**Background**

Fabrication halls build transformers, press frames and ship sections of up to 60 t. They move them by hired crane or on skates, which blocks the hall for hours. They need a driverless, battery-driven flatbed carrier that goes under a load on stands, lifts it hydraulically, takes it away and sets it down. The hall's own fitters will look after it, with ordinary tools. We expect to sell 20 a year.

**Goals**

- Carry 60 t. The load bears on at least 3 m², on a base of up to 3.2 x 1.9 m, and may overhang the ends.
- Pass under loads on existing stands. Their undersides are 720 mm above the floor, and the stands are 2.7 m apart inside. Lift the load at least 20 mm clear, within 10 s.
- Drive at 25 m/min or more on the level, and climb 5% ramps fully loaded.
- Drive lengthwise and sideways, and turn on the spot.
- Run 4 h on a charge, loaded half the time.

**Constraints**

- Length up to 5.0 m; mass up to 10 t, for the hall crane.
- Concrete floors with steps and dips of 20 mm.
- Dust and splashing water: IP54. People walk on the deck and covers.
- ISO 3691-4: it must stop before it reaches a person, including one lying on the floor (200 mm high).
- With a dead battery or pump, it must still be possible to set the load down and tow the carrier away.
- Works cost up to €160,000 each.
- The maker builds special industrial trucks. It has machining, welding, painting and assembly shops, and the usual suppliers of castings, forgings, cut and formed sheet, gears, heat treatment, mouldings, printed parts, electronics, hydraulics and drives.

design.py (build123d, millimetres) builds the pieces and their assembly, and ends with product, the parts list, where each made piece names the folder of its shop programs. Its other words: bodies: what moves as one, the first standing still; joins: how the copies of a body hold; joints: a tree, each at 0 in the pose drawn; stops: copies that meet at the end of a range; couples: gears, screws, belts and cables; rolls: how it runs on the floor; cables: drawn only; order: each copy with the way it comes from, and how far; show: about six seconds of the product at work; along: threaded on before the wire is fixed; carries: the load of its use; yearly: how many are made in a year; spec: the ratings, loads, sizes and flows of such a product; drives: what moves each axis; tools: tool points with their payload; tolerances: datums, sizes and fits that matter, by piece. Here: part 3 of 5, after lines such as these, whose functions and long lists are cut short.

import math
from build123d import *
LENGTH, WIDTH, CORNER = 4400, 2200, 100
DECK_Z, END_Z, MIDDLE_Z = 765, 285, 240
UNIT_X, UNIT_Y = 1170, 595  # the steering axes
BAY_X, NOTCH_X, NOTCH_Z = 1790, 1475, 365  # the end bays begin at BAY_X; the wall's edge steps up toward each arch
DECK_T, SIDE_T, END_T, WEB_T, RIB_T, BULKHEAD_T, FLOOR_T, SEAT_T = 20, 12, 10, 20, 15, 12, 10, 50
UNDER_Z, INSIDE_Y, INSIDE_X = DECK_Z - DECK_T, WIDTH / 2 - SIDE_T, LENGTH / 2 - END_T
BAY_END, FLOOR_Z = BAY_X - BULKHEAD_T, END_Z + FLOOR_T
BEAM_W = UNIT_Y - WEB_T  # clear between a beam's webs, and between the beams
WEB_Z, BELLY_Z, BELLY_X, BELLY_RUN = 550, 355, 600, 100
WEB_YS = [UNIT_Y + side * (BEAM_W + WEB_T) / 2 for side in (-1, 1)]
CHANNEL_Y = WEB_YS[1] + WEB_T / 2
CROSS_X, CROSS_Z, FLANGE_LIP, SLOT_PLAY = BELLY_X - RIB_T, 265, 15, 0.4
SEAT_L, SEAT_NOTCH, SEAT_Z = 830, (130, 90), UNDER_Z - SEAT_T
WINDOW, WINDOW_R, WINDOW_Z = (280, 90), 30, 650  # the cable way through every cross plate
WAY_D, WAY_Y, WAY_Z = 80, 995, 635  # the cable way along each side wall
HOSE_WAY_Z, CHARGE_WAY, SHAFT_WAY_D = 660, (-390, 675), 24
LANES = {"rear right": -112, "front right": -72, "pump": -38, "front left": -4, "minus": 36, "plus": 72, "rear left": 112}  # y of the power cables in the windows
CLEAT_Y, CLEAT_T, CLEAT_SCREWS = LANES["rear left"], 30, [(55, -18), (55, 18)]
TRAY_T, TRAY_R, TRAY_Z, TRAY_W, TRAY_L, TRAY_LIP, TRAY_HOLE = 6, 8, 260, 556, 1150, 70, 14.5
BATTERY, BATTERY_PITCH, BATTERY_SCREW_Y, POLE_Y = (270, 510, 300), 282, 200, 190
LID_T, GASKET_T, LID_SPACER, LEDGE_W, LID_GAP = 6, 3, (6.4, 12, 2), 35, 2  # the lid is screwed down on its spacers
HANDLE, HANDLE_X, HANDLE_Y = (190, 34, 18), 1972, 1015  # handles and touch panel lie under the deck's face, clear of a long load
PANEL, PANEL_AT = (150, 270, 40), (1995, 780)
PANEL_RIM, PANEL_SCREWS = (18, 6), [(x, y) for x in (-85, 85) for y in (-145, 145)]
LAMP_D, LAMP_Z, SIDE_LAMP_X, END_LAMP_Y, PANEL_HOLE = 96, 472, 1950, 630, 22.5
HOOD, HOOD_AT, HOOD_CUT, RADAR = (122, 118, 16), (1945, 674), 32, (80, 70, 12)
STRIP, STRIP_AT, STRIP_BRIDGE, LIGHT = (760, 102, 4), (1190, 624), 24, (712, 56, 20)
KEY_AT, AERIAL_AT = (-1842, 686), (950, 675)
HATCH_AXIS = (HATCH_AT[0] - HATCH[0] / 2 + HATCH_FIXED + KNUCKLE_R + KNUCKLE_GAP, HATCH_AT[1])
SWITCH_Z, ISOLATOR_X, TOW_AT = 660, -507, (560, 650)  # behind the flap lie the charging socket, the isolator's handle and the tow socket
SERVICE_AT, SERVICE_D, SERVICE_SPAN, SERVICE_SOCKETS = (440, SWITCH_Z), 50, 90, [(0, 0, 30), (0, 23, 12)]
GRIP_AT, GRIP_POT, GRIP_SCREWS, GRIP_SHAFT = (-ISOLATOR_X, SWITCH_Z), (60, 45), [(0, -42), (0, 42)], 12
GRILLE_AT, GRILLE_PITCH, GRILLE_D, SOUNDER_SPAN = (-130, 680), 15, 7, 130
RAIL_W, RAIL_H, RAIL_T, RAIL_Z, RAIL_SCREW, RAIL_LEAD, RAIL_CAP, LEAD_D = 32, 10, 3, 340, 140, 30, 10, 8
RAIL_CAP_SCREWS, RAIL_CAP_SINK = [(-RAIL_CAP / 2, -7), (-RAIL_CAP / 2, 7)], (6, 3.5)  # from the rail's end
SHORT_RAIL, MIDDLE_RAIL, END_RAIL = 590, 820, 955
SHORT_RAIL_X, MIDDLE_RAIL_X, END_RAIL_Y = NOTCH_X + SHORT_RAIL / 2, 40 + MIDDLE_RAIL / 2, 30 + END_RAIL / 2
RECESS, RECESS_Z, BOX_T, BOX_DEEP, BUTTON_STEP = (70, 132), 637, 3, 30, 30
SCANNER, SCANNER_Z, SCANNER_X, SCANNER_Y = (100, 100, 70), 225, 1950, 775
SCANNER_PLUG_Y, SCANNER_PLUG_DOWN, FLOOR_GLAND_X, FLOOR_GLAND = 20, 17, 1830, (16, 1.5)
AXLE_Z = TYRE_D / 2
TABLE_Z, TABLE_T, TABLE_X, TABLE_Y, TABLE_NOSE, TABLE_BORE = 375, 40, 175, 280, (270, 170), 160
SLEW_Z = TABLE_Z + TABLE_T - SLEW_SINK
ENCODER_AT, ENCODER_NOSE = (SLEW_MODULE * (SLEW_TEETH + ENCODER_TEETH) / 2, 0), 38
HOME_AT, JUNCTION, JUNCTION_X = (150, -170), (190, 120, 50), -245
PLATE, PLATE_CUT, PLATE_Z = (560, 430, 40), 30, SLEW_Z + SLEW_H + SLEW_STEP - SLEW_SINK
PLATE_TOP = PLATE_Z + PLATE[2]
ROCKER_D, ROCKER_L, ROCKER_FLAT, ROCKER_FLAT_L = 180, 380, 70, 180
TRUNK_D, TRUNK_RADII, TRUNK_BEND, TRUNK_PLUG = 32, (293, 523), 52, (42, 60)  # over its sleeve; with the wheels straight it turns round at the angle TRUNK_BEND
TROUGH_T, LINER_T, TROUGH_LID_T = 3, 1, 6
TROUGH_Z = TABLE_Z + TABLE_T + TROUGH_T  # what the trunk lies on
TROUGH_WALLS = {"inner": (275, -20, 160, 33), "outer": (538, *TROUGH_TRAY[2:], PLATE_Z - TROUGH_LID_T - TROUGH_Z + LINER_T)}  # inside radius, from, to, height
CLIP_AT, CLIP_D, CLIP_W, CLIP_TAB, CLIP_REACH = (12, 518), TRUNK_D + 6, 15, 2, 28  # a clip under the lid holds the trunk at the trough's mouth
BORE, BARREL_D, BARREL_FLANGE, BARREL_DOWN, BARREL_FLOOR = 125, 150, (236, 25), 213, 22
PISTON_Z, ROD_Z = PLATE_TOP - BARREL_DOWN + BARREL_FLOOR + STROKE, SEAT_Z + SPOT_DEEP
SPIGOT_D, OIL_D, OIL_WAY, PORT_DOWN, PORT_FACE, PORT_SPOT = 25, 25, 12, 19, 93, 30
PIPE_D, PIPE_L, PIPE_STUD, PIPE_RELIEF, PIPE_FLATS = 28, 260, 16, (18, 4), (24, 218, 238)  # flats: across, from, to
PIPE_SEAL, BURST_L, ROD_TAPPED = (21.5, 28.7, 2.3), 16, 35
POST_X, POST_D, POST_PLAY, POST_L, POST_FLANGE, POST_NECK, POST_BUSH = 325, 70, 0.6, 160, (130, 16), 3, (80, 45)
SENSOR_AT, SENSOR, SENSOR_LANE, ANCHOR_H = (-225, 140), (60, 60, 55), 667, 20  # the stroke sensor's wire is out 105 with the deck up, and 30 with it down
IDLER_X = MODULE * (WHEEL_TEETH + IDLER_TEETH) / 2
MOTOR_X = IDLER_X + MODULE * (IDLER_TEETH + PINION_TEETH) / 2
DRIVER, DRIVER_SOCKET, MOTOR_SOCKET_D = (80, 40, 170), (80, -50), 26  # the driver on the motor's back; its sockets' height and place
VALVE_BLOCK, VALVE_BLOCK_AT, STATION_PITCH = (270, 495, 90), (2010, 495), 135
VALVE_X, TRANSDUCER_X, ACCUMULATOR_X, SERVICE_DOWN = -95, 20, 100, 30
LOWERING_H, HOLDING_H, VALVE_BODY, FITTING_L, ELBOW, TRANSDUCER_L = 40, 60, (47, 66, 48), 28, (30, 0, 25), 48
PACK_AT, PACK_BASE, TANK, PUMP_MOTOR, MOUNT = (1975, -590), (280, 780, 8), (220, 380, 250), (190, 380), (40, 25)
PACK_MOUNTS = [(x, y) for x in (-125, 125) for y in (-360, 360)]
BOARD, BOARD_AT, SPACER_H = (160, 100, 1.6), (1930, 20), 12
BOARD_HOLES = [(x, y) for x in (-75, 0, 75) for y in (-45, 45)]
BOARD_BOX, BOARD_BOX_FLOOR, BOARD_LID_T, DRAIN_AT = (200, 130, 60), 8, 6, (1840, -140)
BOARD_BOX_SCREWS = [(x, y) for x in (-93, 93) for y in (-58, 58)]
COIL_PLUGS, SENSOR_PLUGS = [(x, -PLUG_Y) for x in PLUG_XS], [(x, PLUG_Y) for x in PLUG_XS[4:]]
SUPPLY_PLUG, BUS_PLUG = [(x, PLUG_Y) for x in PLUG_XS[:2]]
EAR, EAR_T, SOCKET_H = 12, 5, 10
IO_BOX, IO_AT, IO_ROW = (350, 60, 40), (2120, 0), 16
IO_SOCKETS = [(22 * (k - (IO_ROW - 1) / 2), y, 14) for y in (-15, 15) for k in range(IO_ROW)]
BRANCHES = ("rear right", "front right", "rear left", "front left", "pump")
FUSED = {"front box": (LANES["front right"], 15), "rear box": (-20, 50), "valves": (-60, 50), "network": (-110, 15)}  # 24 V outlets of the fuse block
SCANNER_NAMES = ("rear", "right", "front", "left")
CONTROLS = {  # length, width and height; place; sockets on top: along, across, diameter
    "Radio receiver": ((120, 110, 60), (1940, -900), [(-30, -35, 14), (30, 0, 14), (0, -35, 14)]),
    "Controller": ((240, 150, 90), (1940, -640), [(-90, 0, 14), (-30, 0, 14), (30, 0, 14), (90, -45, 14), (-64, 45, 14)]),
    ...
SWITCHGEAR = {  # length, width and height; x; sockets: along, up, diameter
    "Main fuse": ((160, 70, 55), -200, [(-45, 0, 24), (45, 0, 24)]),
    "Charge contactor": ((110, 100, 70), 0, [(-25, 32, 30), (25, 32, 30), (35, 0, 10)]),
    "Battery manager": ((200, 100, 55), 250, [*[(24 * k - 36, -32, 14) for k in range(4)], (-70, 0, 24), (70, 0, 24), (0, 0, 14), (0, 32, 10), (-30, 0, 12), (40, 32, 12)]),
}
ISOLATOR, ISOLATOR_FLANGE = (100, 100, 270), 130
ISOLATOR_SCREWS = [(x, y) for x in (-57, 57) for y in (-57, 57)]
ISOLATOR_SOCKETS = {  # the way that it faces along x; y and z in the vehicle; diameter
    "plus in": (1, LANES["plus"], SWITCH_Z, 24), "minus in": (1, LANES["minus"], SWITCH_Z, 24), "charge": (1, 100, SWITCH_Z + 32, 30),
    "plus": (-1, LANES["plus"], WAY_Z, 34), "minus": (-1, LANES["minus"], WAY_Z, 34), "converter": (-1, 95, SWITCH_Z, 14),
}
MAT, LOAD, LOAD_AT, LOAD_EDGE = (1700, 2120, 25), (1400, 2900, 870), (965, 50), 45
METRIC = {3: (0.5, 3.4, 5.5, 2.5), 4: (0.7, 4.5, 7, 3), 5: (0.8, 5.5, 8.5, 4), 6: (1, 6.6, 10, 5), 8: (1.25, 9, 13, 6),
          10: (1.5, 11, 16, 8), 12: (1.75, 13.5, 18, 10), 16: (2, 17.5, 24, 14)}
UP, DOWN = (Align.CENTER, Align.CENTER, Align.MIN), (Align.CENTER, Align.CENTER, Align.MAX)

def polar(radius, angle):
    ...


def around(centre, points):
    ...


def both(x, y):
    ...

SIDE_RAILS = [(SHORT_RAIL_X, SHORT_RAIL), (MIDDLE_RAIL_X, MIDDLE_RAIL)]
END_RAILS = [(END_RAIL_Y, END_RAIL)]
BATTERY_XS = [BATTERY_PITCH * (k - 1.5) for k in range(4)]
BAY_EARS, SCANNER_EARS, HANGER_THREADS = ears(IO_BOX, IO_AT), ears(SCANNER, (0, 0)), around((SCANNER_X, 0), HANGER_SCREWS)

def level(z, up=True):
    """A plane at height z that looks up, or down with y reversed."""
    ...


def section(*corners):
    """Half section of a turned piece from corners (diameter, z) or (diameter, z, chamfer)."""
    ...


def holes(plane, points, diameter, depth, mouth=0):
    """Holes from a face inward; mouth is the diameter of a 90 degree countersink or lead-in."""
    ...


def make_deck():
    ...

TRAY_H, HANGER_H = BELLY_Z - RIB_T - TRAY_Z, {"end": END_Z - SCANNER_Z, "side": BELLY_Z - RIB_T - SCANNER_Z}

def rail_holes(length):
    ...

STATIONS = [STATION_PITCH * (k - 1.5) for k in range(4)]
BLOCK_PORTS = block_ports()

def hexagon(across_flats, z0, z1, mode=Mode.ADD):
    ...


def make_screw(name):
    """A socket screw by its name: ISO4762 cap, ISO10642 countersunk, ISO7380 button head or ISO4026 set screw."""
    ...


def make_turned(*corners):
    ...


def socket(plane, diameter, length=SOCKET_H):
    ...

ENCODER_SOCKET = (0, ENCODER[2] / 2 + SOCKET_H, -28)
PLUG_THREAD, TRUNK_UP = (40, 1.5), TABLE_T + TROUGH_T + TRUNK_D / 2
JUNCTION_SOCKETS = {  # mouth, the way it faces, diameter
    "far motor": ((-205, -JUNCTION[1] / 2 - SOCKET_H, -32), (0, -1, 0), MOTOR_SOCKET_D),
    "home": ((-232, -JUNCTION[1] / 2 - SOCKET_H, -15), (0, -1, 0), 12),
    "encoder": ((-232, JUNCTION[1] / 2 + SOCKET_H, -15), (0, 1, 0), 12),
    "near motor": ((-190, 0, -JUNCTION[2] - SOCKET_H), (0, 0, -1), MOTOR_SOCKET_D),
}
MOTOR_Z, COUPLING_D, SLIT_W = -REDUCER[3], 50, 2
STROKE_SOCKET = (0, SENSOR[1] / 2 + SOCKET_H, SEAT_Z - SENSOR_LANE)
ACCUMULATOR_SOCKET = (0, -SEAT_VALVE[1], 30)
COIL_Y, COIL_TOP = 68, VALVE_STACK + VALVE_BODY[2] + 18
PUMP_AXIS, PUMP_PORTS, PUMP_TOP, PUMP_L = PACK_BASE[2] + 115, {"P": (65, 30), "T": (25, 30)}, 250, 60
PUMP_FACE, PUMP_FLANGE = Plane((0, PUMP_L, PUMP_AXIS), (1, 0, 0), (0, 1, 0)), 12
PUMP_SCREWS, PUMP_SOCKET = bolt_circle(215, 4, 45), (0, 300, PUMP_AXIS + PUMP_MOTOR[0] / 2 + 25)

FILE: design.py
def make_pump_and_tank():
    """The pump's manifold and the tank, with filler and return filter, on one base plate."""
    with BuildPart() as pack:
        Box(*PACK_BASE, align=UP)
        with BuildSketch(level(PACK_BASE[2])):
            with Locations((0, -TANK[1] / 2)):
                RectangleRounded(*TANK[:2], 15)
        extrude(amount=TANK[2])
        with Locations((0, -TANK[1] / 2, PACK_BASE[2] + 2)):
            Box(TANK[0] - 10, TANK[1] - 10, TANK[2] - 5, align=UP, mode=Mode.SUBTRACT)
        for y, diameter in ((-300, 45), (-120, 80)):
            socket(Plane((0, y, PACK_BASE[2] + TANK[2])), diameter, 25)
        with Locations((0, PUMP_L / 2)):
            Box(PUMP_MOTOR[0], PUMP_L, PUMP_TOP - 20, align=UP)
        for port in PUMP_PORTS.values():
            socket(Plane((*port, PUMP_TOP - 20)), 24, 20)
        holes(level(0, False), [(0, 300)], 20, PACK_BASE[2] + 2)
        holes(level(PACK_BASE[2]), PACK_MOUNTS, METRIC[8][1], PACK_BASE[2])
        holes(PUMP_FACE, PUMP_SCREWS, 10, 25)
    return pack.part


def make_pump_motor():
    diameter, length = PUMP_MOTOR
    with BuildPart() as motor:
        with BuildSketch(PUMP_FACE):
            Circle(diameter / 2 - 10)
            with PolarLocations(diameter / 2 - 10, 16):
                Rectangle(20, 5)
        extrude(amount=length)
        with BuildSketch(PUMP_FACE):
            RectangleRounded(diameter, diameter, 12)
        extrude(amount=PUMP_FLANGE)
        holes(PUMP_FACE.offset(PUMP_FLANGE), PUMP_SCREWS, METRIC[10][1], PUMP_FLANGE)
        with Locations(PUMP_SOCKET):
            with Locations((0, 0, -SOCKET_H)):
                Box(110, 130, 45, align=DOWN)
            Cylinder(15, SOCKET_H, align=DOWN)
    return motor.part


def make_pack_mount():
    diameter, height = MOUNT
    return make_turned((0, -10), (8, -10), (8, 0), (diameter, 0), (diameter, height), (8, height), (8, height - 12), (0, height - 12))


def make_board_spacer():
    with BuildPart() as spacer:
        hexagon(5.5, 0, SPACER_H)
        Cylinder(1.5, 6, align=DOWN)
        holes(level(SPACER_H), [(0, 0)], 3, 7)
    return spacer.part


def make_board_box():
    length, width, height = BOARD_BOX
    with BuildPart() as box:
        Box(*BOARD_BOX, align=UP)
        Box(length + 4 * EAR, 50, EAR_T, align=UP)
        with BuildSketch(level(BOARD_BOX_FLOOR)):
            Rectangle(length - 8, width - 8)
            with Locations(*BOARD_BOX_SCREWS):
                Rectangle(14, 14, mode=Mode.SUBTRACT)
        extrude(amount=height, mode=Mode.SUBTRACT)
        holes(level(EAR_T), both(length / 2 + EAR, 0), METRIC[6][1], EAR_T)
        holes(level(BOARD_BOX_FLOOR), BOARD_HOLES, 3, 6.5)
        holes(level(height), BOARD_BOX_SCREWS, 4, 14)
    return box.part


def make_board_lid():
    """A sealed entry lies over each of the board's plugs."""
    with BuildPart() as lid:
        Box(*BOARD_BOX[:2], BOARD_LID_T, align=UP)
        for spots, (diameter, _) in ((COIL_PLUGS + SENSOR_PLUGS, SIGNAL), ([SUPPLY_PLUG, BUS_PLUG], BUS_LEAD)):
            with Locations(*spots):
                Cylinder(7, BOARD_LID_T + SOCKET_H, align=UP)
            holes(level(BOARD_LID_T + SOCKET_H), spots, diameter, BOARD_LID_T + SOCKET_H)
        holes(level(BOARD_LID_T), BOARD_BOX_SCREWS, METRIC[4][1], BOARD_LID_T)
    return lid.part


def scanner_plug(side):
    return -SCANNER[1] / 2 - SOCKET_H, side * SCANNER_PLUG_Y, -SCANNER_PLUG_DOWN


def make_scanner():
    """It hangs from z = 0 and looks along x. At its back are a socket for supply, safety outputs and field inputs, and one for Ethernet."""
    length, width, height = SCANNER
    with BuildPart() as scanner:
        Box(width, length, height / 2, align=DOWN)
        Box(50, length + 4 * EAR, EAR_T, align=DOWN)
        revolve(section((0, -height), (width - 25, -height, 3), (width - 6, -height / 2), (0, -height / 2)), Axis.Z)
        holes(level(0), SCANNER_EARS, METRIC[6][1], EAR_T)
        for side in (-1, 1):
            socket(Plane(scanner_plug(side), z_dir=(1, 0, 0)), 14)
    return scanner.part


def make_module(size, sockets):
    """An electrical unit that stands on two ears, with its sockets on top."""
    length, width, height = size
    with BuildPart() as module:
        Box(length, width, height, align=UP)
        chamfer(module.edges().group_by(Axis.Z)[-1], 3)
        Box(length + 4 * EAR, min(width, 50), EAR_T, align=UP)
        holes(level(EAR_T), both(length / 2 + EAR, 0), METRIC[6][1], EAR_T)
        for x, y, diameter in sockets:
            socket(Plane((x, y, height)), diameter)
    return module.part


# A set screw holds the square shaft in the isolator's hub. Its other end slides in the handle, with room for the welded frame's error
SHAFT_SEAT, SHAFT_IN, SHAFT_ROOM = 45, 11.5, 3.5
SHAFT_FLAT, SHAFT_KEY_WAY, SHAFT_TAPPED = Plane((0, -GRIP_SHAFT / 2, SHAFT_SEAT - 10), z_dir=(0, -1, 0)), 18, 9


def make_isolator():
    """It stands on the web, and is worked through it."""
    with BuildPart() as isolator:
        Box(*ISOLATOR, align=UP)
        Box(ISOLATOR_FLANGE, ISOLATOR_FLANGE, EAR_T, align=UP)
        holes(level(EAR_T), ISOLATOR_SCREWS, METRIC[6][1], EAR_T)
        Box(GRIP_SHAFT + 0.1, GRIP_SHAFT + 0.1, SHAFT_SEAT, align=UP, mode=Mode.SUBTRACT)
        holes(SHAFT_FLAT.offset(ISOLATOR[1] / 2), [(0, 0)], SHAFT_KEY_WAY, ISOLATOR[1] / 2 - SHAFT_TAPPED)
        holes(SHAFT_FLAT.offset(SHAFT_TAPPED), [(0, 0)], 4, SHAFT_TAPPED)
        for way, y, z, diameter in ISOLATOR_SOCKETS.values():
            socket(Plane((way * ISOLATOR[0] / 2, z - SWITCH_Z, BEAM_W / 2 - y), z_dir=(way, 0, 0)), diameter)
    return isolator.part


def make_isolator_handle():
    """A grip with an eye for a padlock, sunk in a pot whose flange lies on z = 0."""
    pot, deep = GRIP_POT
    with BuildPart() as handle:
        with BuildSketch():
            RectangleRounded(pot + 8, 100, 6)
        extrude(amount=2)
        Cylinder(pot / 2, deep, align=DOWN)
        holes(level(2), [(0, 0)], pot - 6, 30)
        with Locations((0, 0, -28)):
            Box(pot - 14, 12, 28, align=UP)
        holes(Plane((14, 6, -8), z_dir=(0, 1, 0)), [(0, 0)], 8, 12)
        with Locations((0, 0, -deep)):
            Box(GRIP_SHAFT + 0.1, GRIP_SHAFT + 0.1, SHAFT_IN + SHAFT_ROOM, align=UP, mode=Mode.SUBTRACT)
        holes(level(2), GRIP_SCREWS, METRIC[5][1], 2)
    return handle.part


def make_battery():
    with BuildPart() as battery:
        Box(*BATTERY, align=UP)
        chamfer(battery.edges().filter_by(Axis.Z), 10)
        for y in (-POLE_Y, POLE_Y):
            socket(Plane((0, y, BATTERY[2])), 30)
        socket(level(BATTERY[2]), 14)
        holes(level(0, False), [(0, -BATTERY_SCREW_Y), (0, BATTERY_SCREW_Y)], 10, 20)
    return battery.part


STEM = 40


def make_panel_part(*head):
    """A lamp, button or switch on an M22 x 1.5 stem with a plug at its end; head: corners from the stem outward."""
    return make_turned((0, -STEM), (14, -STEM), (14, -28), (22, -28, 0.8), (22, 0), *head)


def make_whip_aerial():
    with BuildPart() as aerial:
        add(make_panel_part((26, 0), (26, 22, 4), (0, 22)))
        socket(Plane((0, 0, 13), z_dir=(0, -1, 0)), 9, 80)
    return aerial.part


def make_thin_nut(thread, across_flats):
    with BuildPart() as nut:
        hexagon(across_flats, 0, 6)
        holes(level(6), [(0, 0)], thread, 6)
    return nut.part


def make_clip_nut():
    """ISO 7040 M6, with its nylon ring on top."""
    with BuildPart() as nut:
        hexagon(10, 0, 5.2)
        revolve(section((0, 0), (9.4, 0), (9.4, 7, 0.7), (0, 7)), Axis.Z)
        holes(level(7), [(0, 0)], 6, 7)
    return nut.part


def make_lifting_ring():
    """M30, to the sizes of DIN 580; its eye swivels into line with the sling, and is left flat."""
    with BuildPart() as ring:
        revolve(section((0, -45), (30, -45, 2), (30, 0), (65, 0), (65, 8), (48, 22), (0, 22)), Axis.Z)
        with Locations((0, 0, 55)):
            Torus(42, 12, rotation=(90, 0, 0))
    return ring.part


def make_radar():
    with BuildPart() as radar:
        Box(*RADAR, align=UP)
        socket(level(0, False), 14, 25)
    return radar.part


def make_light_bar():
    with BuildPart() as bar:
        with BuildSketch(level(STRIP[2])):
            RectangleRounded(*LIGHT[:2], 4)
        extrude(amount=-LIGHT[2])
        Box(STRIP_BRIDGE + 0.6, LIGHT[1], STRIP[2], align=UP, mode=Mode.SUBTRACT)
        socket(Plane((LIGHT[0] / 2 - 30, 0, STRIP[2] - LIGHT[2]), z_dir=(0, 0, -1)), 12)
    return bar.part


def make_contact_strip(length):
    screws, lead = rail_holes(length)
    with BuildPart() as strip:
        with Locations((0, 0, RAIL_T)):
            Box(length - 2 * RAIL_CAP - 1, RAIL_W - 2 * RAIL_T - 4, RAIL_H - 1, align=UP)
        chamfer(strip.edges().filter_by(Axis.X).group_by(Axis.Z)[-1], 3)
        holes(level(RAIL_T + RAIL_H), screws, 12, RAIL_H)
        socket(Plane((*lead[0], RAIL_T), z_dir=(0, 0, -1)), LEAD_D - 1, 20)
    return strip.part


RAIL_CAP_TOP = RAIL_T + RAIL_H - 1


def make_rail_cap():
    """It closes the rail's end at x = 0."""
    with BuildPart() as cap:
        with Locations((-RAIL_CAP / 2, 0, RAIL_T)):
            Box(RAIL_CAP, RAIL_W - 2 * RAIL_T - 0.2, RAIL_H - 1, align=UP)
        chamfer(cap.edges().filter_by(Axis.Z).group_by(Axis.X)[-1], 5)
        holes(level(RAIL_CAP_TOP), RAIL_CAP_SCREWS, METRIC[3][1], RAIL_H)
        holes(level(RAIL_CAP_TOP), RAIL_CAP_SCREWS, *RAIL_CAP_SINK)
    return cap.part


def make_grommet(outline):
    """A lining for a cable way, with its flange on z = 0."""
    with BuildPart() as grommet:
        extrude(outline(6), 3)
        extrude(outline(0), -BULKHEAD_T)
        extrude(outline(-3), 2 * BULKHEAD_T, both=True, mode=Mode.SUBTRACT)
    return grommet.part


def make_cable_seal(outline, place):
    """A split entry that shuts a way in a bulkhead, and grips each cable that passes it."""
    with BuildPart() as seal:
        extrude(outline(6), 3)
        extrude(outline(0), -BULKHEAD_T)
        for spot, diameter in crossings(place):
            holes(level(3), [spot], diameter, BULKHEAD_T + 3)
    return seal.part


def round_way(margin):
    return Face(Wire.make_circle(WAY_D / 2 + margin))


def window_way(margin):
    with BuildSketch() as window:
        RectangleRounded(*[size + 2 * margin for size in WINDOW], WINDOW_R + margin)
    return window.sketch


def make_handle():
    """Its rim lies under the lid, at z = 0."""
    length, width, depth = HANDLE
    with BuildPart() as handle:
        Box(length + 12, width + 12, 2, align=DOWN)
        with BuildSketch(level(LID_T - 0.5)):
            RectangleRounded(length - 0.6, width - 0.6, 4)
        extrude(amount=-depth)
        with Locations((0, 0, LID_T)):
            Box(length - 10, width - 10, depth - 2, align=DOWN, mode=Mode.SUBTRACT)
    return handle.part


def make_touch_panel():
    """Its rim lies under the lid, at z = 0, on its own gasket."""
    (wide, high, deep), (rim, thick) = PANEL, PANEL_RIM
    with BuildPart() as panel:
        Box(wide + 2 * rim, high + 2 * rim, thick, align=DOWN)
        with BuildSketch(level(LID_T - 0.5)):
            RectangleRounded(wide - 1, high - 1, 4)
        extrude(amount=-deep)
        socket(level(LID_T - 0.5 - deep, False), 14)
        with Locations((0, 0, LID_T)):
            Box(wide - 24, high - 24, 1, align=DOWN, mode=Mode.SUBTRACT)
        holes(level(0), PANEL_SCREWS, 4, thick)
    return panel.part


def make_inner_fitting(body, span, sockets, nose=0):
    """Sounder or service socket, on a flange whose face z = 0 lies on the inside of the wall."""
    with BuildPart() as fitting:
        Box(span + 20, body + 6, 4, align=UP)
        socket(level(0), body, 35)
        for x, y, diameter in sockets:
            socket(Plane((x, y, 35)), diameter)
        if nose:
            socket(level(0, False), nose, SIDE_T - 1)
            holes(level(1 - SIDE_T, False), both(10, 0), 10, 25)
        else:
            holes(level(0, False), [(0, 0)], body - 8, 12)
        holes(level(4), both(span / 2, 0), METRIC[5][1], 4)
    return fitting.part


def make_block(size, edge=0, frame=False):
    """A test block or a mat; with edge, the concrete inside its steel edging, or that edging."""
    with BuildPart() as block:
        if frame or not edge:
            Box(*size, align=UP)
        for axis in range(3 if edge else 0):
            with Locations((0, 0, size[2] / 2)):
                Box(*[v - 2 * edge * (k != axis) for k, v in enumerate(size)], mode=Mode.SUBTRACT if frame else Mode.ADD)
    return block.part


# ---- Places

def frame_at(origin, x_dir, z_dir):
    return Plane(origin, x_dir, z_dir).location


def spots(place, points, z=0):
    return [place * Pos(x, y, z) for x, y in points]


def each(places, *inner):
    """Every inner place on every place."""
    return [place * spot for place in places for spot in inner]


def patterned(places, points, z=0, turn=Location()):
    return [spot * turn for place in places for spot in spots(place, points, z)]


def put(piece, places):
    return [place * piece for place in places]


HERE, FLIP, SIGNS = Location(), Rot(180, 0, 0), (-1, 1)
QUARTERS = [(end, side) for side in SIGNS for end in SIGNS]
SIDES = [frame_at((0, side * WIDTH / 2, 0), (-side, 0, 0), (0, side, 0)) for side in SIGNS]
ENDS = [frame_at((end * LENGTH / 2, 0, 0), (0, end, 0), (end, 0, 0)) for end in SIGNS]
CORNERS = [frame_at((end * (LENGTH - CORNER) / 2, side * (WIDTH - CORNER) / 2, 0), (-side, end, 0), (end, side, 0)) for end, side in QUARTERS]
BAYS = [Rot(0, 0, 180), HERE]
BOXES = each(CORNERS, Pos(0, RECESS_Z, -END_T - BOX_DEEP))
RIB_XS = [end * (UNIT_X + way * (SEAT_L + RIB_T) / 2) for end in SIGNS for way in SIGNS]
ACROSS = lambda x, thick, y=0, side=1: frame_at((x - side * thick / 2, y, 0), (0, side, 0), (side, 0, 0))
HOODS, STRIPS = patterned(SIDES, both(*HOOD_AT)), [side * Pos(x, z) * Rot(0, 0, 180 * (x < 0)) for side in SIDES for x, z in both(*STRIP_AT)]
RAILS = {name: [wall * Pos(way * middle, RAIL_Z) * Rot(0, 0, 180 * (way < 0)) for wall in walls for way in SIGNS]
         for name, walls, middle in (("Short", SIDES, SHORT_RAIL_X), ("Middle", SIDES, MIDDLE_RAIL_X), ("End", ENDS, END_RAIL_Y))}
RAIL_LENGTHS = {"Short": SHORT_RAIL, "Middle": MIDDLE_RAIL, "End": END_RAIL}
RAIL_CAPS = [rail * Rot(0, 0, turn) * Pos(RAIL_LENGTHS[name] / 2, 0) for name, rails in RAILS.items() for rail in rails for turn in (0, 180)]
SIDE_LAMPS, END_LAMPS = patterned(SIDES, both(SIDE_LAMP_X, LAMP_Z)), patterned(ENDS, both(END_LAMP_Y, LAMP_Z))
KEY, TOW, AERIALS = SIDES[0] * Pos(*KEY_AT), SIDES[1] * Pos(*TOW_AT), [wall * Pos(end * AERIAL_AT[0], AERIAL_AT[1]) for wall, end in zip(ENDS, SIGNS)]
STOPS, RESETS = patterned(BOXES, [(0, BUTTON_STEP)], BOX_T), patterned(BOXES, [(0, -BUTTON_STEP)], BOX_T)
PANEL_NUTS = [place * Pos(0, 0, -wall) * FLIP for places, wall in ((SIDE_LAMPS, SIDE_T), (END_LAMPS + AERIALS, END_T), (STOPS + RESETS, BOX_T), ([KEY, TOW], SIDE_T)) for place in places]
CROSS_FACES = [ACROSS(end * x, 0, 0, end) for end in SIGNS for x in (BELLY_X, UNIT_X - SEAT_L / 2, UNIT_X + SEAT_L / 2 + RIB_T)]
ENTRIES = {f"{bay} {name} cable seal": (outline, ACROSS(end * BAY_X, 0, y, end) * Pos(0, z)) for bay, end in (("Rear", -1), ("Front", 1))
           for name, outline, y, z in (("right", round_way, -WAY_Y, WAY_Z), ("middle", window_way, 0, WINDOW_Z), ("left", round_way, WAY_Y, WAY_Z))}
WEB_PLACES = [frame_at((0, side * y + WEB_T / 2, 0), (1, 0, 0), (0, -1, 0)) for side in SIGNS for y in WEB_YS]
SWITCH_FACE = WEB_PLACES[2] * Pos(0, 0, WEB_T)
WEB_WAYS = [frame_at((end * UNIT_X, side * BEAM_W / 2, HOSE_WAY_Z), (1, 0, 0), (0, -side, 0)) for end, side in QUARTERS]
WEB_WAYS += [SWITCH_FACE * Pos(*CHARGE_WAY), WEB_PLACES[3] * Pos(*CHARGE_WAY) * FLIP]
CLEATS = [frame_at((end * UNIT_X - SEAT_L / 2, side * CLEAT_Y, WAY_Z), (0, side, 0), (1, 0, 0)) for end, side in QUARTERS]
SOUNDER, SERVICE = SIDES[0] * Pos(*GRILLE_AT, -SIDE_T) * FLIP, SIDES[1] * Pos(*SERVICE_AT, -SIDE_T) * FLIP * Rot(0, 0, 90)
FLAP, GRIP, ISOLATOR_PLACE = SIDES[1] * Pos(*HATCH_AXIS), SIDES[1] * Pos(*GRIP_AT), SWITCH_FACE * Pos(ISOLATOR_X, SWITCH_Z)
SHAFT_L = WIDTH / 2 - GRIP_POT[1] - BEAM_W / 2 + SHAFT_SEAT + SHAFT_IN
TOUCH_PANEL = BAYS[0] * Pos(*PANEL_AT, DECK_Z - LID_T)
ELECTRICS = CONTROLS | SWITCHGEAR
MODULES = {name: Pos(-x, y, FLOOR_Z) * Rot(0, 0, 90) for name, (_, (x, y), _) in CONTROLS.items()}
MODULES |= {name: SWITCH_FACE * Pos(x, SWITCH_Z) for name, (_, x, _) in SWITCHGEAR.items()}
IO_BOXES = each(BAYS, Pos(*IO_AT, FLOOR_Z) * Rot(0, 0, 90))
HANGERS = {"end": each(BAYS, Pos(SCANNER_X, 0, SCANNER_Z)), "side": each(BAYS, Rot(0, 0, -90) * Pos(SCANNER_Y, 0, SCANNER_Z))}
SCANNERS = HANGERS["end"] + HANGERS["side"]
BLOCK, PACK = Pos(*VALVE_BLOCK_AT, FLOOR_Z), Pos(*PACK_AT, FLOOR_Z + MOUNT[1])
VALVES = patterned([BLOCK], [(VALVE_X, y) for y in STATIONS], VALVE_BLOCK[2], Rot(0, 0, -90))
PORT = {key: BLOCK * mouth.location for key, (mouth, *_) in BLOCK_PORTS.items()}
OUTLETS, PLUGGED, TRANSDUCERS, ACCUMULATORS = [[PORT[name, k] for k in range(4)] for name in ("outlet", "plug", "transducer", "accumulator")]
BOARD_BOX_PLACE = Pos(*BOARD_AT, FLOOR_Z) * Rot(0, 0, 90)
BOARD_PLACE = BOARD_BOX_PLACE * Pos(0, 0, BOARD_BOX_FLOOR + SPACER_H)
BATTERIES = [Pos(x, 0, TRAY_Z + TRAY_T) for x in BATTERY_XS]

# Each unit's +y points to the middle of the vehicle; every outer gear case points to +x, and every junction box to -x.
AXES = [Pos(end * UNIT_X, side * UNIT_Y) for end, side in QUARTERS]
UNITS = [axis * Rot(0, 0, 180 * (side > 0)) for axis, (_, side) in zip(AXES, QUARTERS)]
HANDS = [-side for _, side in QUARTERS]
DRIVES = [unit * frame_at((0, way * ROCKER_L / 2, AXLE_Z), (-way * hand, 0, 0), (0, way, 0)) for unit, hand in zip(UNITS, HANDS) for way in SIGNS]
REDUCERS, IDLERS = each(DRIVES, Pos(MOTOR_X, 0)), each(DRIVES, Pos(IDLER_X, 0))
MOTORS = [place * Pos(0, 0, MOTOR_Z) * Rot(0, 0, 180 * (HANDS[k // 2] < 0)) for k, place in enumerate(REDUCERS)]
COUPLINGS = each(MOTORS, Pos(0, 0, -MOTOR_Z))
HINGES = each(AXES, frame_at((0, 0, AXLE_Z), (0, 1, 0), (1, 0, 0)))
ENDWAYS = (HERE, Rot(0, 180, 0))
TABLES, SLEWS = each(AXES, Pos(0, 0, TABLE_Z)), each(AXES, Pos(0, 0, SLEW_Z))
SEATS, RODS = each(UNITS, Pos(0, 0, SEAT_Z)), each(UNITS, Pos(0, 0, ROD_Z))
PLATES, PISTONS = each(UNITS, Pos(0, 0, PLATE_TOP)), each(UNITS, Pos(0, 0, PISTON_Z))
GLANDS = each(PLATES, Pos(0, 0, BARREL_FLANGE[1]))
GUIDES = each(PLATES, Pos(POST_X, 0), Rot(0, 0, 180) * Pos(POST_X, 0))
ENCODERS = patterned(TABLES, [ENCODER_AT])
TROUGHS = each(AXES, Pos(0, 0, TROUGH_Z))


def handed(z, thick):
    """Places for a flat piece of the troughs, z over their floor: on the left units it is turned over."""
    return [trough * (Pos(0, 0, z) if hand > 0 else Pos(0, 0, z + thick) * FLIP) for trough, hand in zip(TROUGHS, HANDS)]


def trough_walls(which, z):
    _, start, end, _ = TROUGH_WALLS[which]
    return [trough * Pos(0, 0, z) * Rot(0, 0, start if hand > 0 else -end) for trough, hand in zip(TROUGHS, HANDS)]


def trough_screws(points, z, turn=HERE):
    return [trough * Pos(x, hand * y, z) * turn for trough, hand in zip(TROUGHS, HANDS) for x, y in points]


TROUGH_LID_Z = PLATE_Z - TROUGH_LID_T - TROUGH_Z
CLIPS = [place * Rot(0, 0, 180 * (hand < 0)) for place, hand in zip(trough_screws([CLIP_AT], TROUGH_LID_Z), HANDS)]
ROD_PORTS = each(RODS, frame_at((0, PORT_FACE, -PORT_DOWN), (1, 0, 0), (0, 1, 0)))
PIPES = each(ROD_PORTS, Pos(0, 0, PIPE_SEAL[2]))
PIPE_ENDS = each(PIPES, Pos(0, 0, PIPE_L))
STROKE_SENSORS = patterned(SEATS, [SENSOR_AT], turn=Rot(0, 180, 0))
HOME_ENDS = (-14, PLATE_Z - TABLE_Z - 3)
LOADS = [Pos(end * LOAD_AT[0], LOAD_AT[1], DECK_Z + MAT[2]) for end in SIGNS]


# ---- Cables and hoses

WHEEL_NAMES = [f"{'rear' if end < 0 else 'front'} {'right' if side < 0 else 'left'} {which}" for end, side in QUARTERS for which in ("outer", "inner")]
UNIT_NAMES = [name.rpartition(" ")[0] for name in WHEEL_NAMES[::2]]
BEND = 3.2  # radius, in diameters
ORANGE = "#e2641b plastic"
BUSBAR, MAIN_LEAD = (12, ORANGE), (32, ORANGE)
TRUNK, PUMP_LEAD, CHARGE_LEAD, MOTOR_LEAD = (15, 11), (13, 8), (13, 0), (10, 9)  # bundles: the diameter of each pole's core, and of the control cable beside them
SUPPLY_LEAD, FEED, SIGNAL, HOSE = [(d, "black rubber") for d in (10, 8, 5, 16)]
BUS_LEAD, ETHERNET, WIRE = (8, "#6a4a9c plastic"), (8, "#3f9b4b plastic"), (1, "stainless steel")
LOW_LANE, THIN_LANE, HIGH_LANE = WAY_Z, SWITCH_Z, ROD_Z - PORT_DOWN  # heights in the windows of the middle channel
THIN_YS = {"enable": -20, "manager": -32, "bus": -56, "front box": FUSED["front box"][0], "valves": -88}
SIDE_LANES = {"through": (WAY_Y - 22, WAY_Z - 13), "safety": (WAY_Y + 2, WAY_Z - 13), "data": (WAY_Y - 10, WAY_Z + 1), "tow": (WAY_Y + 8, TOW_AT[1])}  # y and z in the side ways
CROSS_LANE, CEILING = DECK_Z - 83, DECK_Z - 67  # heights across the control bay
BAY_LANE = BAY_X + 60


def at(place, *point):
    return [round(v, 3) for v in (place * Pos(*point)).position]


def way(place, *direction):
    return [round(b - a, 3) for a, b in zip(at(place, 0, 0, 0), at(place, *direction))]


def on(place, *points, body="frame"):
    return [(body, Vector(at(place, *point))) for point in points]


def cable(kind, *runs):
    """A cable from corner to corner, each corner rounded to BEND diameters."""
    (d, finish), corners = kind, [corner for run in runs for corner in run]
    headings = [(b - a).normalized() for (_, a), (_, b) in zip(corners, corners[1:])]
    through = [(*corners[0], headings[0])]
    for (body, corner), before, after in zip(corners[1:], headings, headings[1:]):
        tangent = BEND * d * math.tan(math.radians(before.get_angle(after)) / 2)
        for point, heading in ((corner - before * tangent, before), (corner + after * tangent, after)):
            through += [(body, point, heading)] * ((point - through[-1][1]).length > 2)
    through.append((*corners[-1], headings[-1]))
    return {"d": d, "finish": finish, "through": [[body, [round(v, 2) for v in point], [round(v, 3) for v in heading]] for body, point, heading in through]}


def middle_line(kind, *runs):
    """The line of a bundle, whose corners leave each core four diameters of radius."""
    return cable((1.4 * kind[0], ORANGE), *runs)["through"]


def cores(kind, line, across):
    """A bundle's two poles and its control cable, side by side along a line without twist; across is the way from pole to pole at its end."""
    (pole, control), across, before = kind, Vector(across), Vector(line[-1][2])
    half = (pole + 0.5) / 2
    back = math.sqrt(((pole + control) / 2 + 0.5) ** 2 - half ** 2) if control else 0
    layout = [((pole, ORANGE), -half, -0.1 * back), ((pole, ORANGE), half, -0.1 * back)] + [((control, BUS_LEAD[1]), 0, 0.9 * back)] * (control > 0)
    leads = [{"d": d, "finish": finish, "through": []} for (d, finish), _, _ in layout]
    for body, point, heading in reversed(line):
        now = Vector(heading).normalized()
        if before.get_angle(now) > 0.1:
            across = across.rotate(Axis((0, 0, 0), before.cross(now)), before.get_angle(now))
        before = now
        for lead, (_, a, b) in zip(leads, layout):
            lead["through"].insert(0, [body, [round(v, 2) for v in Vector(point) + across * a + now.cross(across) * b], heading])
    return leads


def down_to(point, height):
    """The last two corners of a cable that drops into an upright socket."""
    return on(HERE, (*point[:2], height), point)


def up_from(point, height):
    return down_to(point, height)[::-1]


def jumper(kind, start, end, height=0):
    height = height or max(start[2], end[2]) + BEND * kind[0] + 5
    return cable(kind, up_from(start, height), down_to(end, height))


def out_to(point, y):
    """The first two corners of a cable that leaves a socket on the web."""
    return on(HERE, point, (point[0], y, point[2]))


def terminal(name, k):
    size, _, sockets = ELECTRICS[name]
    return at(MODULES[name], *sockets[k][:2], size[2] + SOCKET_H)


def fused(name):
    return at(MODULES["Fuse block"], *FUSED[name], CONTROLS["Fuse block"][0][2] + SOCKET_H)


def isolator_terminal(name):
    way, y, z, _ = ISOLATOR_SOCKETS[name]
    return [ISOLATOR_X + way * (ISOLATOR[0] / 2 + SOCKET_H), y, z]


def io_socket(bay, side, slot):
    """The slots on each side of an I/O box are counted from its end."""
    along, across, _ = IO_SOCKETS[IO_ROW * (slot % 2) + slot // 2]
    return at(IO_BOXES[bay], -side * along, across, IO_BOX[2] + SOCKET_H)

def battery_cables():
    """Everything between the modules, the switchgear over them and the charging socket."""
    poles = [[at(place, 0, y, BATTERY[2] + SOCKET_H) for y in (-POLE_Y, POLE_Y)] for place in BATTERIES]
    leads = [jumper(BUSBAR, poles[k][k % 2], poles[k + 1][k % 2]) for k in range(3)]
    for pole, name, inlet, outlet, end in ((poles[0][1], "Main fuse", 0, 1, "plus in"), (poles[3][1], "Battery manager", 5, 4, "minus in")):
        leads += [cable(BUSBAR, up_from(pole, SWITCH_Z), out_to(terminal(name, inlet), POLE_Y - 15)[::-1]),
                  cable(BUSBAR, out_to(terminal(name, outlet), isolator_terminal(end)[1]), on(HERE, isolator_terminal(end)))]
    for k, place in enumerate(BATTERIES):
        (x, y, z), end = at(place, 0, 0, BATTERY[2] + SOCKET_H), terminal("Battery manager", k)
        leads.append(cable(SIGNAL, up_from((x, y, z), z + 20), on(HERE, (end[0], POLE_Y - 40, z + 20)), out_to(end, POLE_Y - 20)[::-1]))
    (x, y, z), auxiliary = [at(SERVICE, along, across, 35 + SOCKET_H) for along, across, _ in SERVICE_SOCKETS]
    inlet, outlet, wake, enable = terminal("Charge contactor", 0), isolator_terminal("charge"), terminal("Battery manager", 9), terminal("Converter", 3)
    way_x, thin_x, high = CHARGE_WAY[0] - 10, CHARGE_WAY[0] + 18, inlet[2]
    return leads + [
        *cores(CHARGE_LEAD, middle_line(CHARGE_LEAD, on(HERE, (x, y, z), (x, y - 25, z), (way_x, CHANNEL_Y + 35, high), (way_x, outlet[1] + 30, high)),
                                        out_to(inlet, outlet[1] + 30)[::-1]), (1, 0, 0)),
        *cores(CHARGE_LEAD, middle_line(CHARGE_LEAD, out_to(terminal("Charge contactor", 1), outlet[1]), on(HERE, outlet)), (0, 1, 0)),
        cable(FEED, out_to(auxiliary, y - 15), on(HERE, (thin_x, CHANNEL_Y + 50, high), (thin_x, POLE_Y - 20, high), (thin_x + 100, POLE_Y - 20, high + 25), (wake[0] - 100, POLE_Y - 20, high + 25)),
              out_to(wake, POLE_Y - 20)[::-1]),
        cable(SIGNAL, out_to(terminal("Battery manager", 7), POLE_Y - 10), out_to(terminal("Charge contactor", 2), POLE_Y - 10)[::-1]),
        cable(SIGNAL, out_to(terminal("Battery manager", 8), THIN_YS["enable"]), on(HERE, (enable[0], THIN_YS["enable"], THIN_LANE)), down_to(enable, THIN_LANE)),
        cable(BUS_LEAD, out_to(terminal("Battery manager", 6), THIN_YS["manager"]), on(HERE, (-BAY_LANE, THIN_YS["manager"], THIN_LANE)), down_to(io_socket(0, 1, 12), THIN_LANE))]


def power_cables():
    leads = []
    for pole, name, inlet in (("plus", "Plus contactor", 6), ("minus", "Minus contactor", 5)):
        start, end = isolator_terminal(pole), terminal(name, 1)
        leads += [cable(MAIN_LEAD, on(HERE, start, (end[0], *start[1:])), down_to(end, LOW_LANE)), jumper(BUSBAR, terminal(name, 0), terminal("Fuse block", inlet))]
    start, end = isolator_terminal("converter"), terminal("Converter", 2)
    return leads + [
        cable(SUPPLY_LEAD, on(HERE, start, (end[0], *start[1:])), down_to(end, THIN_LANE)),
        jumper(SUPPLY_LEAD, terminal("Converter", 0), terminal("Fuse block", 9)), jumper(SUPPLY_LEAD, terminal("Converter", 1), terminal("Fuse block", 10)),
        jumper(SUPPLY_LEAD, terminal("Fuse block", 11), terminal("Brake relay", 1), FLOOR_Z + 160), jumper(SUPPLY_LEAD, terminal("Brake relay", 2), terminal("Fuse block", 12)),
        *cores(PUMP_LEAD, middle_line(PUMP_LEAD, up_from(terminal("Fuse block", BRANCHES.index("pump")), LOW_LANE), on(HERE, (PACK_AT[0], LANES["pump"], LOW_LANE)),
                                      down_to(at(PACK, *PUMP_SOCKET), LOW_LANE)), (0, 1, 0))]


def feed_cables():
    """The 24 V branches, each from a fuse of its own, and the leads that switch or stand in for them."""
    valves, (tow_y, tow_z), key, on_switch = THIN_YS["valves"], SIDE_LANES["tow"], at(KEY, 0, 0, -STEM), terminal("Converter", 4)
    tow, brakes, lane = at(TOW, 0, 0, -STEM), terminal("Brake relay", 3), -BAY_LANE + 16
    return [
        jumper(FEED, fused("rear box"), io_socket(0, 1, 14), FLOOR_Z + 150), jumper(FEED, fused("network"), terminal("Network switch", 5), FLOOR_Z + 220),
        cable(FEED, up_from(fused("front box"), THIN_LANE), on(HERE, (BAY_LANE + 140, THIN_YS["front box"], THIN_LANE), (BAY_LANE + 210, THIN_YS["front box"], LOW_LANE)),
              down_to(io_socket(1, 1, 14), LOW_LANE)),
        jumper(FEED, fused("valves"), terminal("Valve relay", 1), FLOOR_Z + 200),
        cable(FEED, up_from(terminal("Valve relay", 2), THIN_LANE), on(HERE, (-BAY_LANE - 140, valves, THIN_LANE), (BAY_LANE, valves, THIN_LANE), (BAY_LANE, valves, FLOOR_Z + 200)),
              down_to(at(BOARD_PLACE, *SUPPLY_PLUG, BOARD[2]), FLOOR_Z + 150)),
        cable(FEED, on(HERE, tow, (tow[0], tow_y, tow_z), (lane, tow_y, tow_z), (lane, 800, CROSS_LANE), (lane, brakes[1], CROSS_LANE)), down_to(brakes, CROSS_LANE)),
        cable(SIGNAL, on(HERE, key, (key[0], key[1] + 30, key[2]), (key[0], -800, CEILING + 12), (key[0], on_switch[1], CEILING + 12)), down_to(on_switch, CEILING + 12))]


def control_cables():
    aerials, (coax_y, coax_z) = [on(place, (0, 0, -STEM), (0, 0, -STEM - 100)) for place in AERIALS], SIDE_LANES["through"]
    bus, low = THIN_YS["bus"], FLOOR_Z + 110
    return [
        jumper(BUS_LEAD, terminal("Fuse block", 7), terminal("Safety controller", 3)), jumper(BUS_LEAD, terminal("Fuse block", 8), terminal("Controller", 3), FLOOR_Z + 180),
        jumper(BUS_LEAD, terminal("Controller", 0), terminal("Radio receiver", 1)), jumper(BUS_LEAD, terminal("Safety controller", 0), io_socket(0, 1, 13), FLOOR_Z + 290),
        jumper(BUS_LEAD, terminal("Safety controller", 4), terminal("Brake relay", 0)), jumper(BUS_LEAD, terminal("Safety controller", 5), terminal("Valve relay", 0)),
        jumper(BUS_LEAD, terminal("Radio receiver", 2), terminal("Safety controller", 6)),
        *[jumper(SIGNAL, terminal("Safety controller", k + 1), terminal(name, 2), FLOOR_Z + 260 - 10 * k) for k, name in enumerate(("Plus contactor", "Minus contactor"))],
        jumper(BUS_LEAD, at(TOUCH_PANEL, 0, 0, LID_T - 0.5 - PANEL[2] - SOCKET_H), terminal("Controller", 1), FLOOR_Z + 230),
        cable(BUS_LEAD, up_from(io_socket(0, -1, 10), CROSS_LANE), on(HERE, (-BAY_LANE - 100, bus, CROSS_LANE), (-BAY_LANE, bus, THIN_LANE), (BAY_LANE, bus, THIN_LANE)),
              down_to(io_socket(1, -1, 10), THIN_LANE)),
        cable(BUS_LEAD, up_from(io_socket(1, 1, 10), low), on(HERE, (BOARD_AT[0] + 90, BOARD_AT[1], low), (*BOARD_AT, low)), down_to(at(BOARD_PLACE, *BUS_PLUG, BOARD[2]), low)),
        cable(SIGNAL, aerials[0], down_to(terminal("Controller", 2), CEILING)),
        cable(SIGNAL, aerials[1], on(HERE, (BAY_LANE + 50, AERIAL_AT[0] - 20, AERIAL_AT[1]), (BAY_LANE - 20, coax_y, coax_z), (-BAY_LANE, coax_y, coax_z), (-BAY_LANE, 600, CEILING), (-BAY_LANE, -600, CEILING)), down_to(terminal("Radio receiver", 0), CEILING))]


def from_end_scanner(bay, side, height):
    """Up through a gland in the bay's floor; side is the vehicle's."""
    x, y, z = scanner_plug(side * SIGNS[bay])
    return on(HANGERS["end"][bay], (x, y, z), *[(FLOOR_GLAND_X - SCANNER_X, y, up) for up in (z, height - SCANNER_Z)])


def from_side_scanner(bay, side, lane):
    """Back over the scanner through its hanger, and up to a lane of the side way."""
    (x, y, z), (out, high), over = scanner_plug(side), SIDE_LANES[lane], HANGER_H["side"] / 2
    return on(HANGERS["side"][bay], (x, y, z), (x - 30, y, z), (x - 30, y, over), (out - SCANNER_Y, y, over), (out - SCANNER_Y, y, high - SCANNER_Z))


def scanner_cables():
    """Each scanner's supply, safety outputs and field inputs go to an I/O box, and its contour data to the network switch."""
    leads, low, (safe_y, safe_z) = [jumper(ETHERNET, terminal("Network switch", 4), terminal("Controller", 4))], FLOOR_Z + 185, SIDE_LANES["safety"]
    for bay, end in enumerate(SIGNS):
        leads += [cable(BUS_LEAD, from_end_scanner(bay, 1, low), on(HERE, (end * (IO_AT[0] - 80), SCANNER_PLUG_Y, low)), down_to(io_socket(bay, -1, 12), low)),
                  cable(BUS_LEAD, from_side_scanner(bay, 1, "safety"), on(BAYS[bay], (BAY_LANE + 10, -safe_y, safe_z), (BAY_LANE + 110, -880, CEILING), (IO_AT[0] + 15, -760, CEILING)),
                        down_to(io_socket(bay, -1, 14), CEILING))]
    (far_y, far_z), (data_y, data_z), lane, under = SIDE_LANES["through"], SIDE_LANES["data"], -BAY_LANE + 28, FLOOR_Z + 170
    runs = {"rear": from_end_scanner(0, -1, FLOOR_Z + 105),
            "right": from_side_scanner(1, -1, "data") + on(HERE, (lane - 20, -data_y, data_z), (lane - 20, -880, under)),
            "front": from_end_scanner(1, -1, under) + on(HERE, (FLOOR_GLAND_X, -880, under), (FLOOR_GLAND_X, -far_y, far_z), (lane, -far_y, far_z), (lane, -880, under)),
            "left": from_side_scanner(0, -1, "data") + on(HERE, (lane, data_y, data_z), (lane, 800, CROSS_LANE))}
    for k, name in enumerate(SCANNER_NAMES):
        port, (x, _, z) = terminal("Network switch", k), runs[name][-1][1]
        leads.append(cable(ETHERNET, runs[name], on(HERE, (x, port[1], z)), down_to(port, z)))
    return leads


def wall_cables(bay, side):
    """From the fittings of one corner, along the end wall, to the I/O box. Places are those of the +x, +y corner."""
    wall, end, lead = WIDTH / 2, LENGTH / 2, 20 - RAIL_T
    button = (END_T + BOX_DEEP - BOX_T + STEM) / math.sqrt(2)
    rail_x = [middle + length / 2 - RAIL_LEAD for middle, length in SIDE_RAILS + END_RAILS]
    bar_x, bar_y = STRIP_AT[0] + LIGHT[0] / 2 - 30, wall + STRIP[2] - LIGHT[2] - SOCKET_H
    lane = lambda slot: WAY_Z - 20 + 12 * (slot // 2)
    row, gather = IO_AT[0] + 15, 760
    runs = {
        0: [(end - STEM, END_LAMP_Y, LAMP_Z), (row, END_LAMP_Y, LAMP_Z), (row, END_LAMP_Y, lane(0))],
        1: [(rail_x[0], wall - lead, RAIL_Z), (rail_x[0], wall - 60, RAIL_Z), (rail_x[0], wall - 60, lane(1))],
        2: [(end - lead, rail_x[2], RAIL_Z), (row, rail_x[2], RAIL_Z), (row, rail_x[2], lane(2))],
        3: [(SIDE_LAMP_X, wall - STEM, LAMP_Z), (SIDE_LAMP_X, wall - 70, LAMP_Z), (SIDE_LAMP_X, wall - 70, lane(3))],
        **{slot: [(end - CORNER / 2 - button - k, wall - CORNER / 2 - button - k, RECESS_Z + up * BUTTON_STEP) for k in (0, 20)] for slot, up in ((4, -1), (6, 1))},
        5: [(bar_x, bar_y, STRIP_AT[1]), (bar_x, WAY_Y + 20, STRIP_AT[1]), (BAY_LANE, WAY_Y + 20, STRIP_AT[1])],
        7: [(rail_x[1], wall - lead, RAIL_Z), (rail_x[1], wall - 40, RAIL_Z), (rail_x[1], wall - 40, WAY_Z), (rail_x[1] + 80, WAY_Y + 20, WAY_Z), (BAY_LANE + 20, WAY_Y + 20, WAY_Z)],
        8: [(HOOD_AT[0], wall - 25, HOOD_AT[1]), (HOOD_AT[0], wall - 60, HOOD_AT[1])],
    }
    if side > 0 and bay == 0:
        runs[10] = [(-GRILLE_AT[0], INSIDE_Y - 35 - SOCKET_H, GRILLE_AT[1]), (-GRILLE_AT[0], WAY_Y, GRILLE_AT[1]), (60 - GRILLE_AT[0], WAY_Y, THIN_LANE), (BAY_LANE + 40, WAY_Y, THIN_LANE)]
    cables = []
    for slot, run in runs.items():
        socket_at = io_socket(bay, side, slot)
        run += [(abs(socket_at[0]), gather, lane(slot))] * (run[-1][0] != row)
        cables.append(cable(SIGNAL, on(BAYS[bay], *[(x, side * y, z) for x, y, z in run]), down_to(socket_at, lane(slot))))
    return cables


def hydraulic_lines():
    lines = [jumper(HOSE, at(PACK, *port, PUMP_TOP), at(PORT[name, 0], 0, 0, FITTING_L), DECK_Z - 65 + 20 * k) for k, (name, port) in enumerate(PUMP_PORTS.items())]
    (x, y, z), high = at(PORT["supply", 0], 0, 0, TRANSDUCER_L), FLOOR_Z + 345
    lines.append(cable(SIGNAL, up_from((x, y, z), high), on(HERE, (IO_AT[0] - 60, 200, high)), down_to(io_socket(1, 1, 15), high)))
    for k, (u, lane, slot) in enumerate(((3, 90, (1, 9)), (2, 0, (1, 13)), (0, -40, (-1, 13)), (1, -90, (-1, 11)))):
        (x, y, z), port, row = at(OUTLETS[k], *ELBOW), at(PIPE_ENDS[u], 0, 0, FITTING_L), BAY_LANE + 18 * k
        lines.append(cable(HOSE, on(HERE, (x, y, z), (x, y - 52, z), (x, y - 52, HIGH_LANE), *[(row, y - 132, HIGH_LANE)] * (k > 0), (row, lane, HIGH_LANE), (port[0], lane, HIGH_LANE), port)))
        for side in SIGNS:
            coil, plug, high = at(VALVES[k], 0, side * COIL_Y, COIL_TOP), at(BOARD_PLACE, *COIL_PLUGS[7 - 2 * k - (side > 0)], BOARD[2]), FLOOR_Z + 288 + 12 * k + 3 * side
            lines.append(cable(SIGNAL, up_from(coil, high), on(HERE, (plug[0] - 15, coil[1], high)) * (side < 0), down_to(plug, high)))
        x, y, z = at(TRANSDUCERS[k], 0, 0, TRANSDUCER_L)
        lines.append(cable(SIGNAL, up_from((x, y, z), z + 17), on(HERE, (x + 6 * k, y - 45, z + 17), (x + 6 * k, 220 - 15 * k, z + 17), (BAY_LANE + 70 + 8 * k, 150 - 15 * k, z + 17)),
                           down_to(at(BOARD_PLACE, *SENSOR_PLUGS[3 - k], BOARD[2]), z + 17)))
        (x, y, z), end = at(ACCUMULATORS[k], *ACCUMULATOR_SOCKET), io_socket(1, *slot)
        low, between = z - 6 * k, end[1] + 11
        lines.append(cable(SIGNAL, on(HERE, (x, y, z), (x, y - 20, z), (x + 45, y - 20, low), (x + 45, between, low), (end[0] + 20, between, low)), down_to(end, low)))
    return lines


def trunk(u):
    """From its cleat it drops in an S, which takes up the lift, to its clip in the trough; it runs along the outer wall, turns round, and follows the inner wall to its plug.
     Steering rolls its bend 34 degrees each way, to 18 and 86 on the tray."""
    name, (end, side), (inner, outer), z = UNIT_NAMES[u], QUARTERS[u], TRUNK_RADII, TABLE_Z + TRUNK_UP
    jog = on(HERE, (CROSS_X - 210, LANES[name], LOW_LANE), (CROSS_X - 30, side * CLEAT_Y, LOW_LANE)) if end > 0 else []
    line = middle_line(TRUNK, up_from(terminal("Fuse block", BRANCHES.index(name)), LOW_LANE), jog, on(CLEATS[u], (0, 0, CLEAT_T + 10)))
    bend = [(around(polar((inner + outer) / 2, TRUNK_BEND), [polar((outer - inner) / 2, TRUNK_BEND - turn)])[0], TRUNK_BEND - turn - 90) for turn in range(0, 181, 45)]
    line.append([f"{name} carriage", at(CLIPS[u], 0, 0, -CLIP_D / 2), [1, 0, 0]])
    runs = {"carriage": bend,
            "turntable": [*[(polar(inner, angle), angle + 90) for angle in range(TRUNK_BEND + 25, 160, 25)], ((-inner, TRUNK_PLUG[1]), 270)]}
    line += [[f"{name} {body}", at(AXES[u], x, -side * y, z), way(HERE, *polar(1, -side * heading), 0)] for body, run in runs.items() for (x, y), heading in run]
    return cores(TRUNK, line, (0, 0, -side))


def unit_cables(u):
    axis, unit, (end, side) = AXES[u], UNITS[u], QUARTERS[u]
    turning = lambda *points: on(axis, *points, body=f"{UNIT_NAMES[u]} turntable")
    box = {name: (x, y, TABLE_Z + z) for name, ((x, y, z), _, _) in JUNCTION_SOCKETS.items()}
    leads = trunk(u)
    for motor in MOTORS[2 * u:2 * u + 2]:
        x, y, z = min((at(axis.inverse() * motor, k * (DRIVER[0] / 2 + SOCKET_H), *DRIVER_SOCKET) for k in SIGNS), key=lambda p: abs(p[0]))
        (x0, y0, z0), run = box["near motor" if x < 0 else "far motor"], -140
        start = turning((x0, y0, z0), (x0, y0, z)) if x < 0 else turning((x0, y0, z0), (x0, run, z0), (90, run, z0), (170, run + 15, z + 5))
        leads += cores(MOTOR_LEAD, middle_line(MOTOR_LEAD, start, on(axis, (x - math.copysign(42, x), y, z), (x, y, z), body=f"{UNIT_NAMES[u]} axle")), (0, 1, 0))
    (x0, y0, z0), (x, y, z) = box["encoder"], at(Pos(*ENCODER_AT, TABLE_Z), *ENCODER_SOCKET)
    leads.append(cable(SIGNAL, turning((x0, y0, z0), (x0, 150, z0), (x, 150, z), (x, y, z))))
    (x0, y0, z0), low = box["home"], TABLE_Z + HOME_ENDS[0]
    leads.append(cable(SIGNAL, turning((x0, y0, z0), (x0, HOME_AT[1] + 20, z0), (x0 + 32, HOME_AT[1], low - 26), (*HOME_AT, low - 26), (*HOME_AT, low))))
    (x, y, z), low = at(unit.inverse() * STROKE_SENSORS[u], *STROKE_SOCKET), HOSE_WAY_Z - 20
    hole = at(unit, -22, 0, 0)[0]
    leads.append(cable(SIGNAL, on(unit, (x, y, z), (x, y + 40, z), (-22, y + 40, low), (-22, BEAM_W / 2 + 50, low)), on(HERE, (hole, side * 120, SENSOR_LANE), (end * BAY_LANE, side * 120, SENSOR_LANE)),
                       down_to(io_socket(end > 0, end * side, 11 if end * side > 0 else 9), SENSOR_LANE)))
    leads.append(cable(WIRE, on(STROKE_SENSORS[u], (0, 0, SENSOR[2] + SOCKET_H)), on(PLATES[u], (*SENSOR_AT, ANCHOR_H), body=f"{UNIT_NAMES[u]} carriage")))
    return leads


CABLES = [*battery_cables(), *power_cables(), *feed_cables(), *control_cables(), *scanner_cables(), *hydraulic_lines(),
          *[lead for bay in range(2) for side in SIGNS for lead in wall_cables(bay, side)], *[lead for u in range(4) for lead in unit_cables(u)]]


def crossings(place):
    """Where cables pass a way in a cross plate, in that way's plane, and their diameters."""
    plane, found = Plane(place), []
    for lead in CABLES:
        points = [plane.to_local_coords(Vector(point)) for _, point, _ in lead["through"]]
        hits = [a + (b - a) * (a.Z / (a.Z - b.Z)) for a, b in zip(points, points[1:]) if a.Z * b.Z < 0]
        found += [((spot.X, spot.Y), lead["d"]) for spot in hits if abs(spot.X) < WINDOW[0] / 2]
    return found


# ---- Assembly

# Cap screws are of class 10.9. Every screw, and the piston on its rod, goes in with a locking and sealing compound.
SCREWS = {
    "Lid screw": "ISO10642 M6x16", "Cap screw": "ISO10642 M6x35", "Deck screw": "ISO10642 M8x30", "Panel screw": "ISO10642 M4x12", "Tray screw": "ISO4762 M12x20",
    "Battery screw": "ISO4762 M10x20", "Rail screw": "ISO7380 M5x12", "Light screw": "ISO7380 M5x12", "Hood screw": "ISO4762 M4x20",
    "Hatch screw": "ISO4762 M5x16", "Grip screw": "ISO7380 M5x12", "Inner screw": "ISO4762 M5x12", "Module screw": "ISO4762 M6x12", "Switch screw": "ISO4762 M6x16",
    "Scanner screw": "ISO4762 M6x12", "Board screw": "ISO4762 M3x6", "Box screw": "ISO4762 M4x16", "Cleat screw": "ISO4762 M8x45",
    "Pack screw": "ISO4762 M8x16", "Pump screw": "ISO4762 M10x30", "Block screw": "ISO4762 M10x100",
    "Rod screw": "ISO4762 M16x65", "Post screw": "ISO4762 M12x40", "Gland screw": "ISO4762 M12x65", "Guide screw": "ISO4762 M12x65",
    "Ring gear screw": "ISO4762 M16x65", "Slewing screw": "ISO4762 M16x55", "Trough screw": "ISO7380 M8x16", "Encoder screw": "ISO4762 M4x14",
    "Junction screw": "ISO4762 M6x16", "Keeper screw": "ISO4762 M10x25", "Case screw": "ISO4762 M12x35", "Reducer screw": "ISO4762 M12x30",
    "Motor screw": "ISO4762 M8x30", "Cover screw": "ISO10642 M10x40", "Pinion screw": "ISO4762 M12x25", "Gear screw": "ISO4762 M10x60",
    "Wheel screw": "ISO4762 M16x50", "Clamp screw": "ISO4762 M5x16", "Set screw": "ISO4026 M4x8",
    "Sensor screw": "ISO4762 M6x16", "Trough lid screw": "ISO7380 M6x16", "Hanger screw": "ISO4762 M8x14", "Rail cap screw": "ISO4762 M3x16",
    "Shaft screw": "ISO4026 M4x8", "Clip screw": "ISO7380 M6x20",
}


def screws(name, places):
    return put(make_screw(SCREWS[name]), places)


def module(name):
    size, _, sockets = ELECTRICS[name]
    return MODULES[name] * make_module(size, sockets)


def entry(name):
    outline, place = ENTRIES[name]
    return place * make_cable_seal(outline, place)


if __name__ == "__main__":
    assembly = Compound(children=[
        Pos(0, 0, UNDER_Z) * make_deck(),  # Deck-1
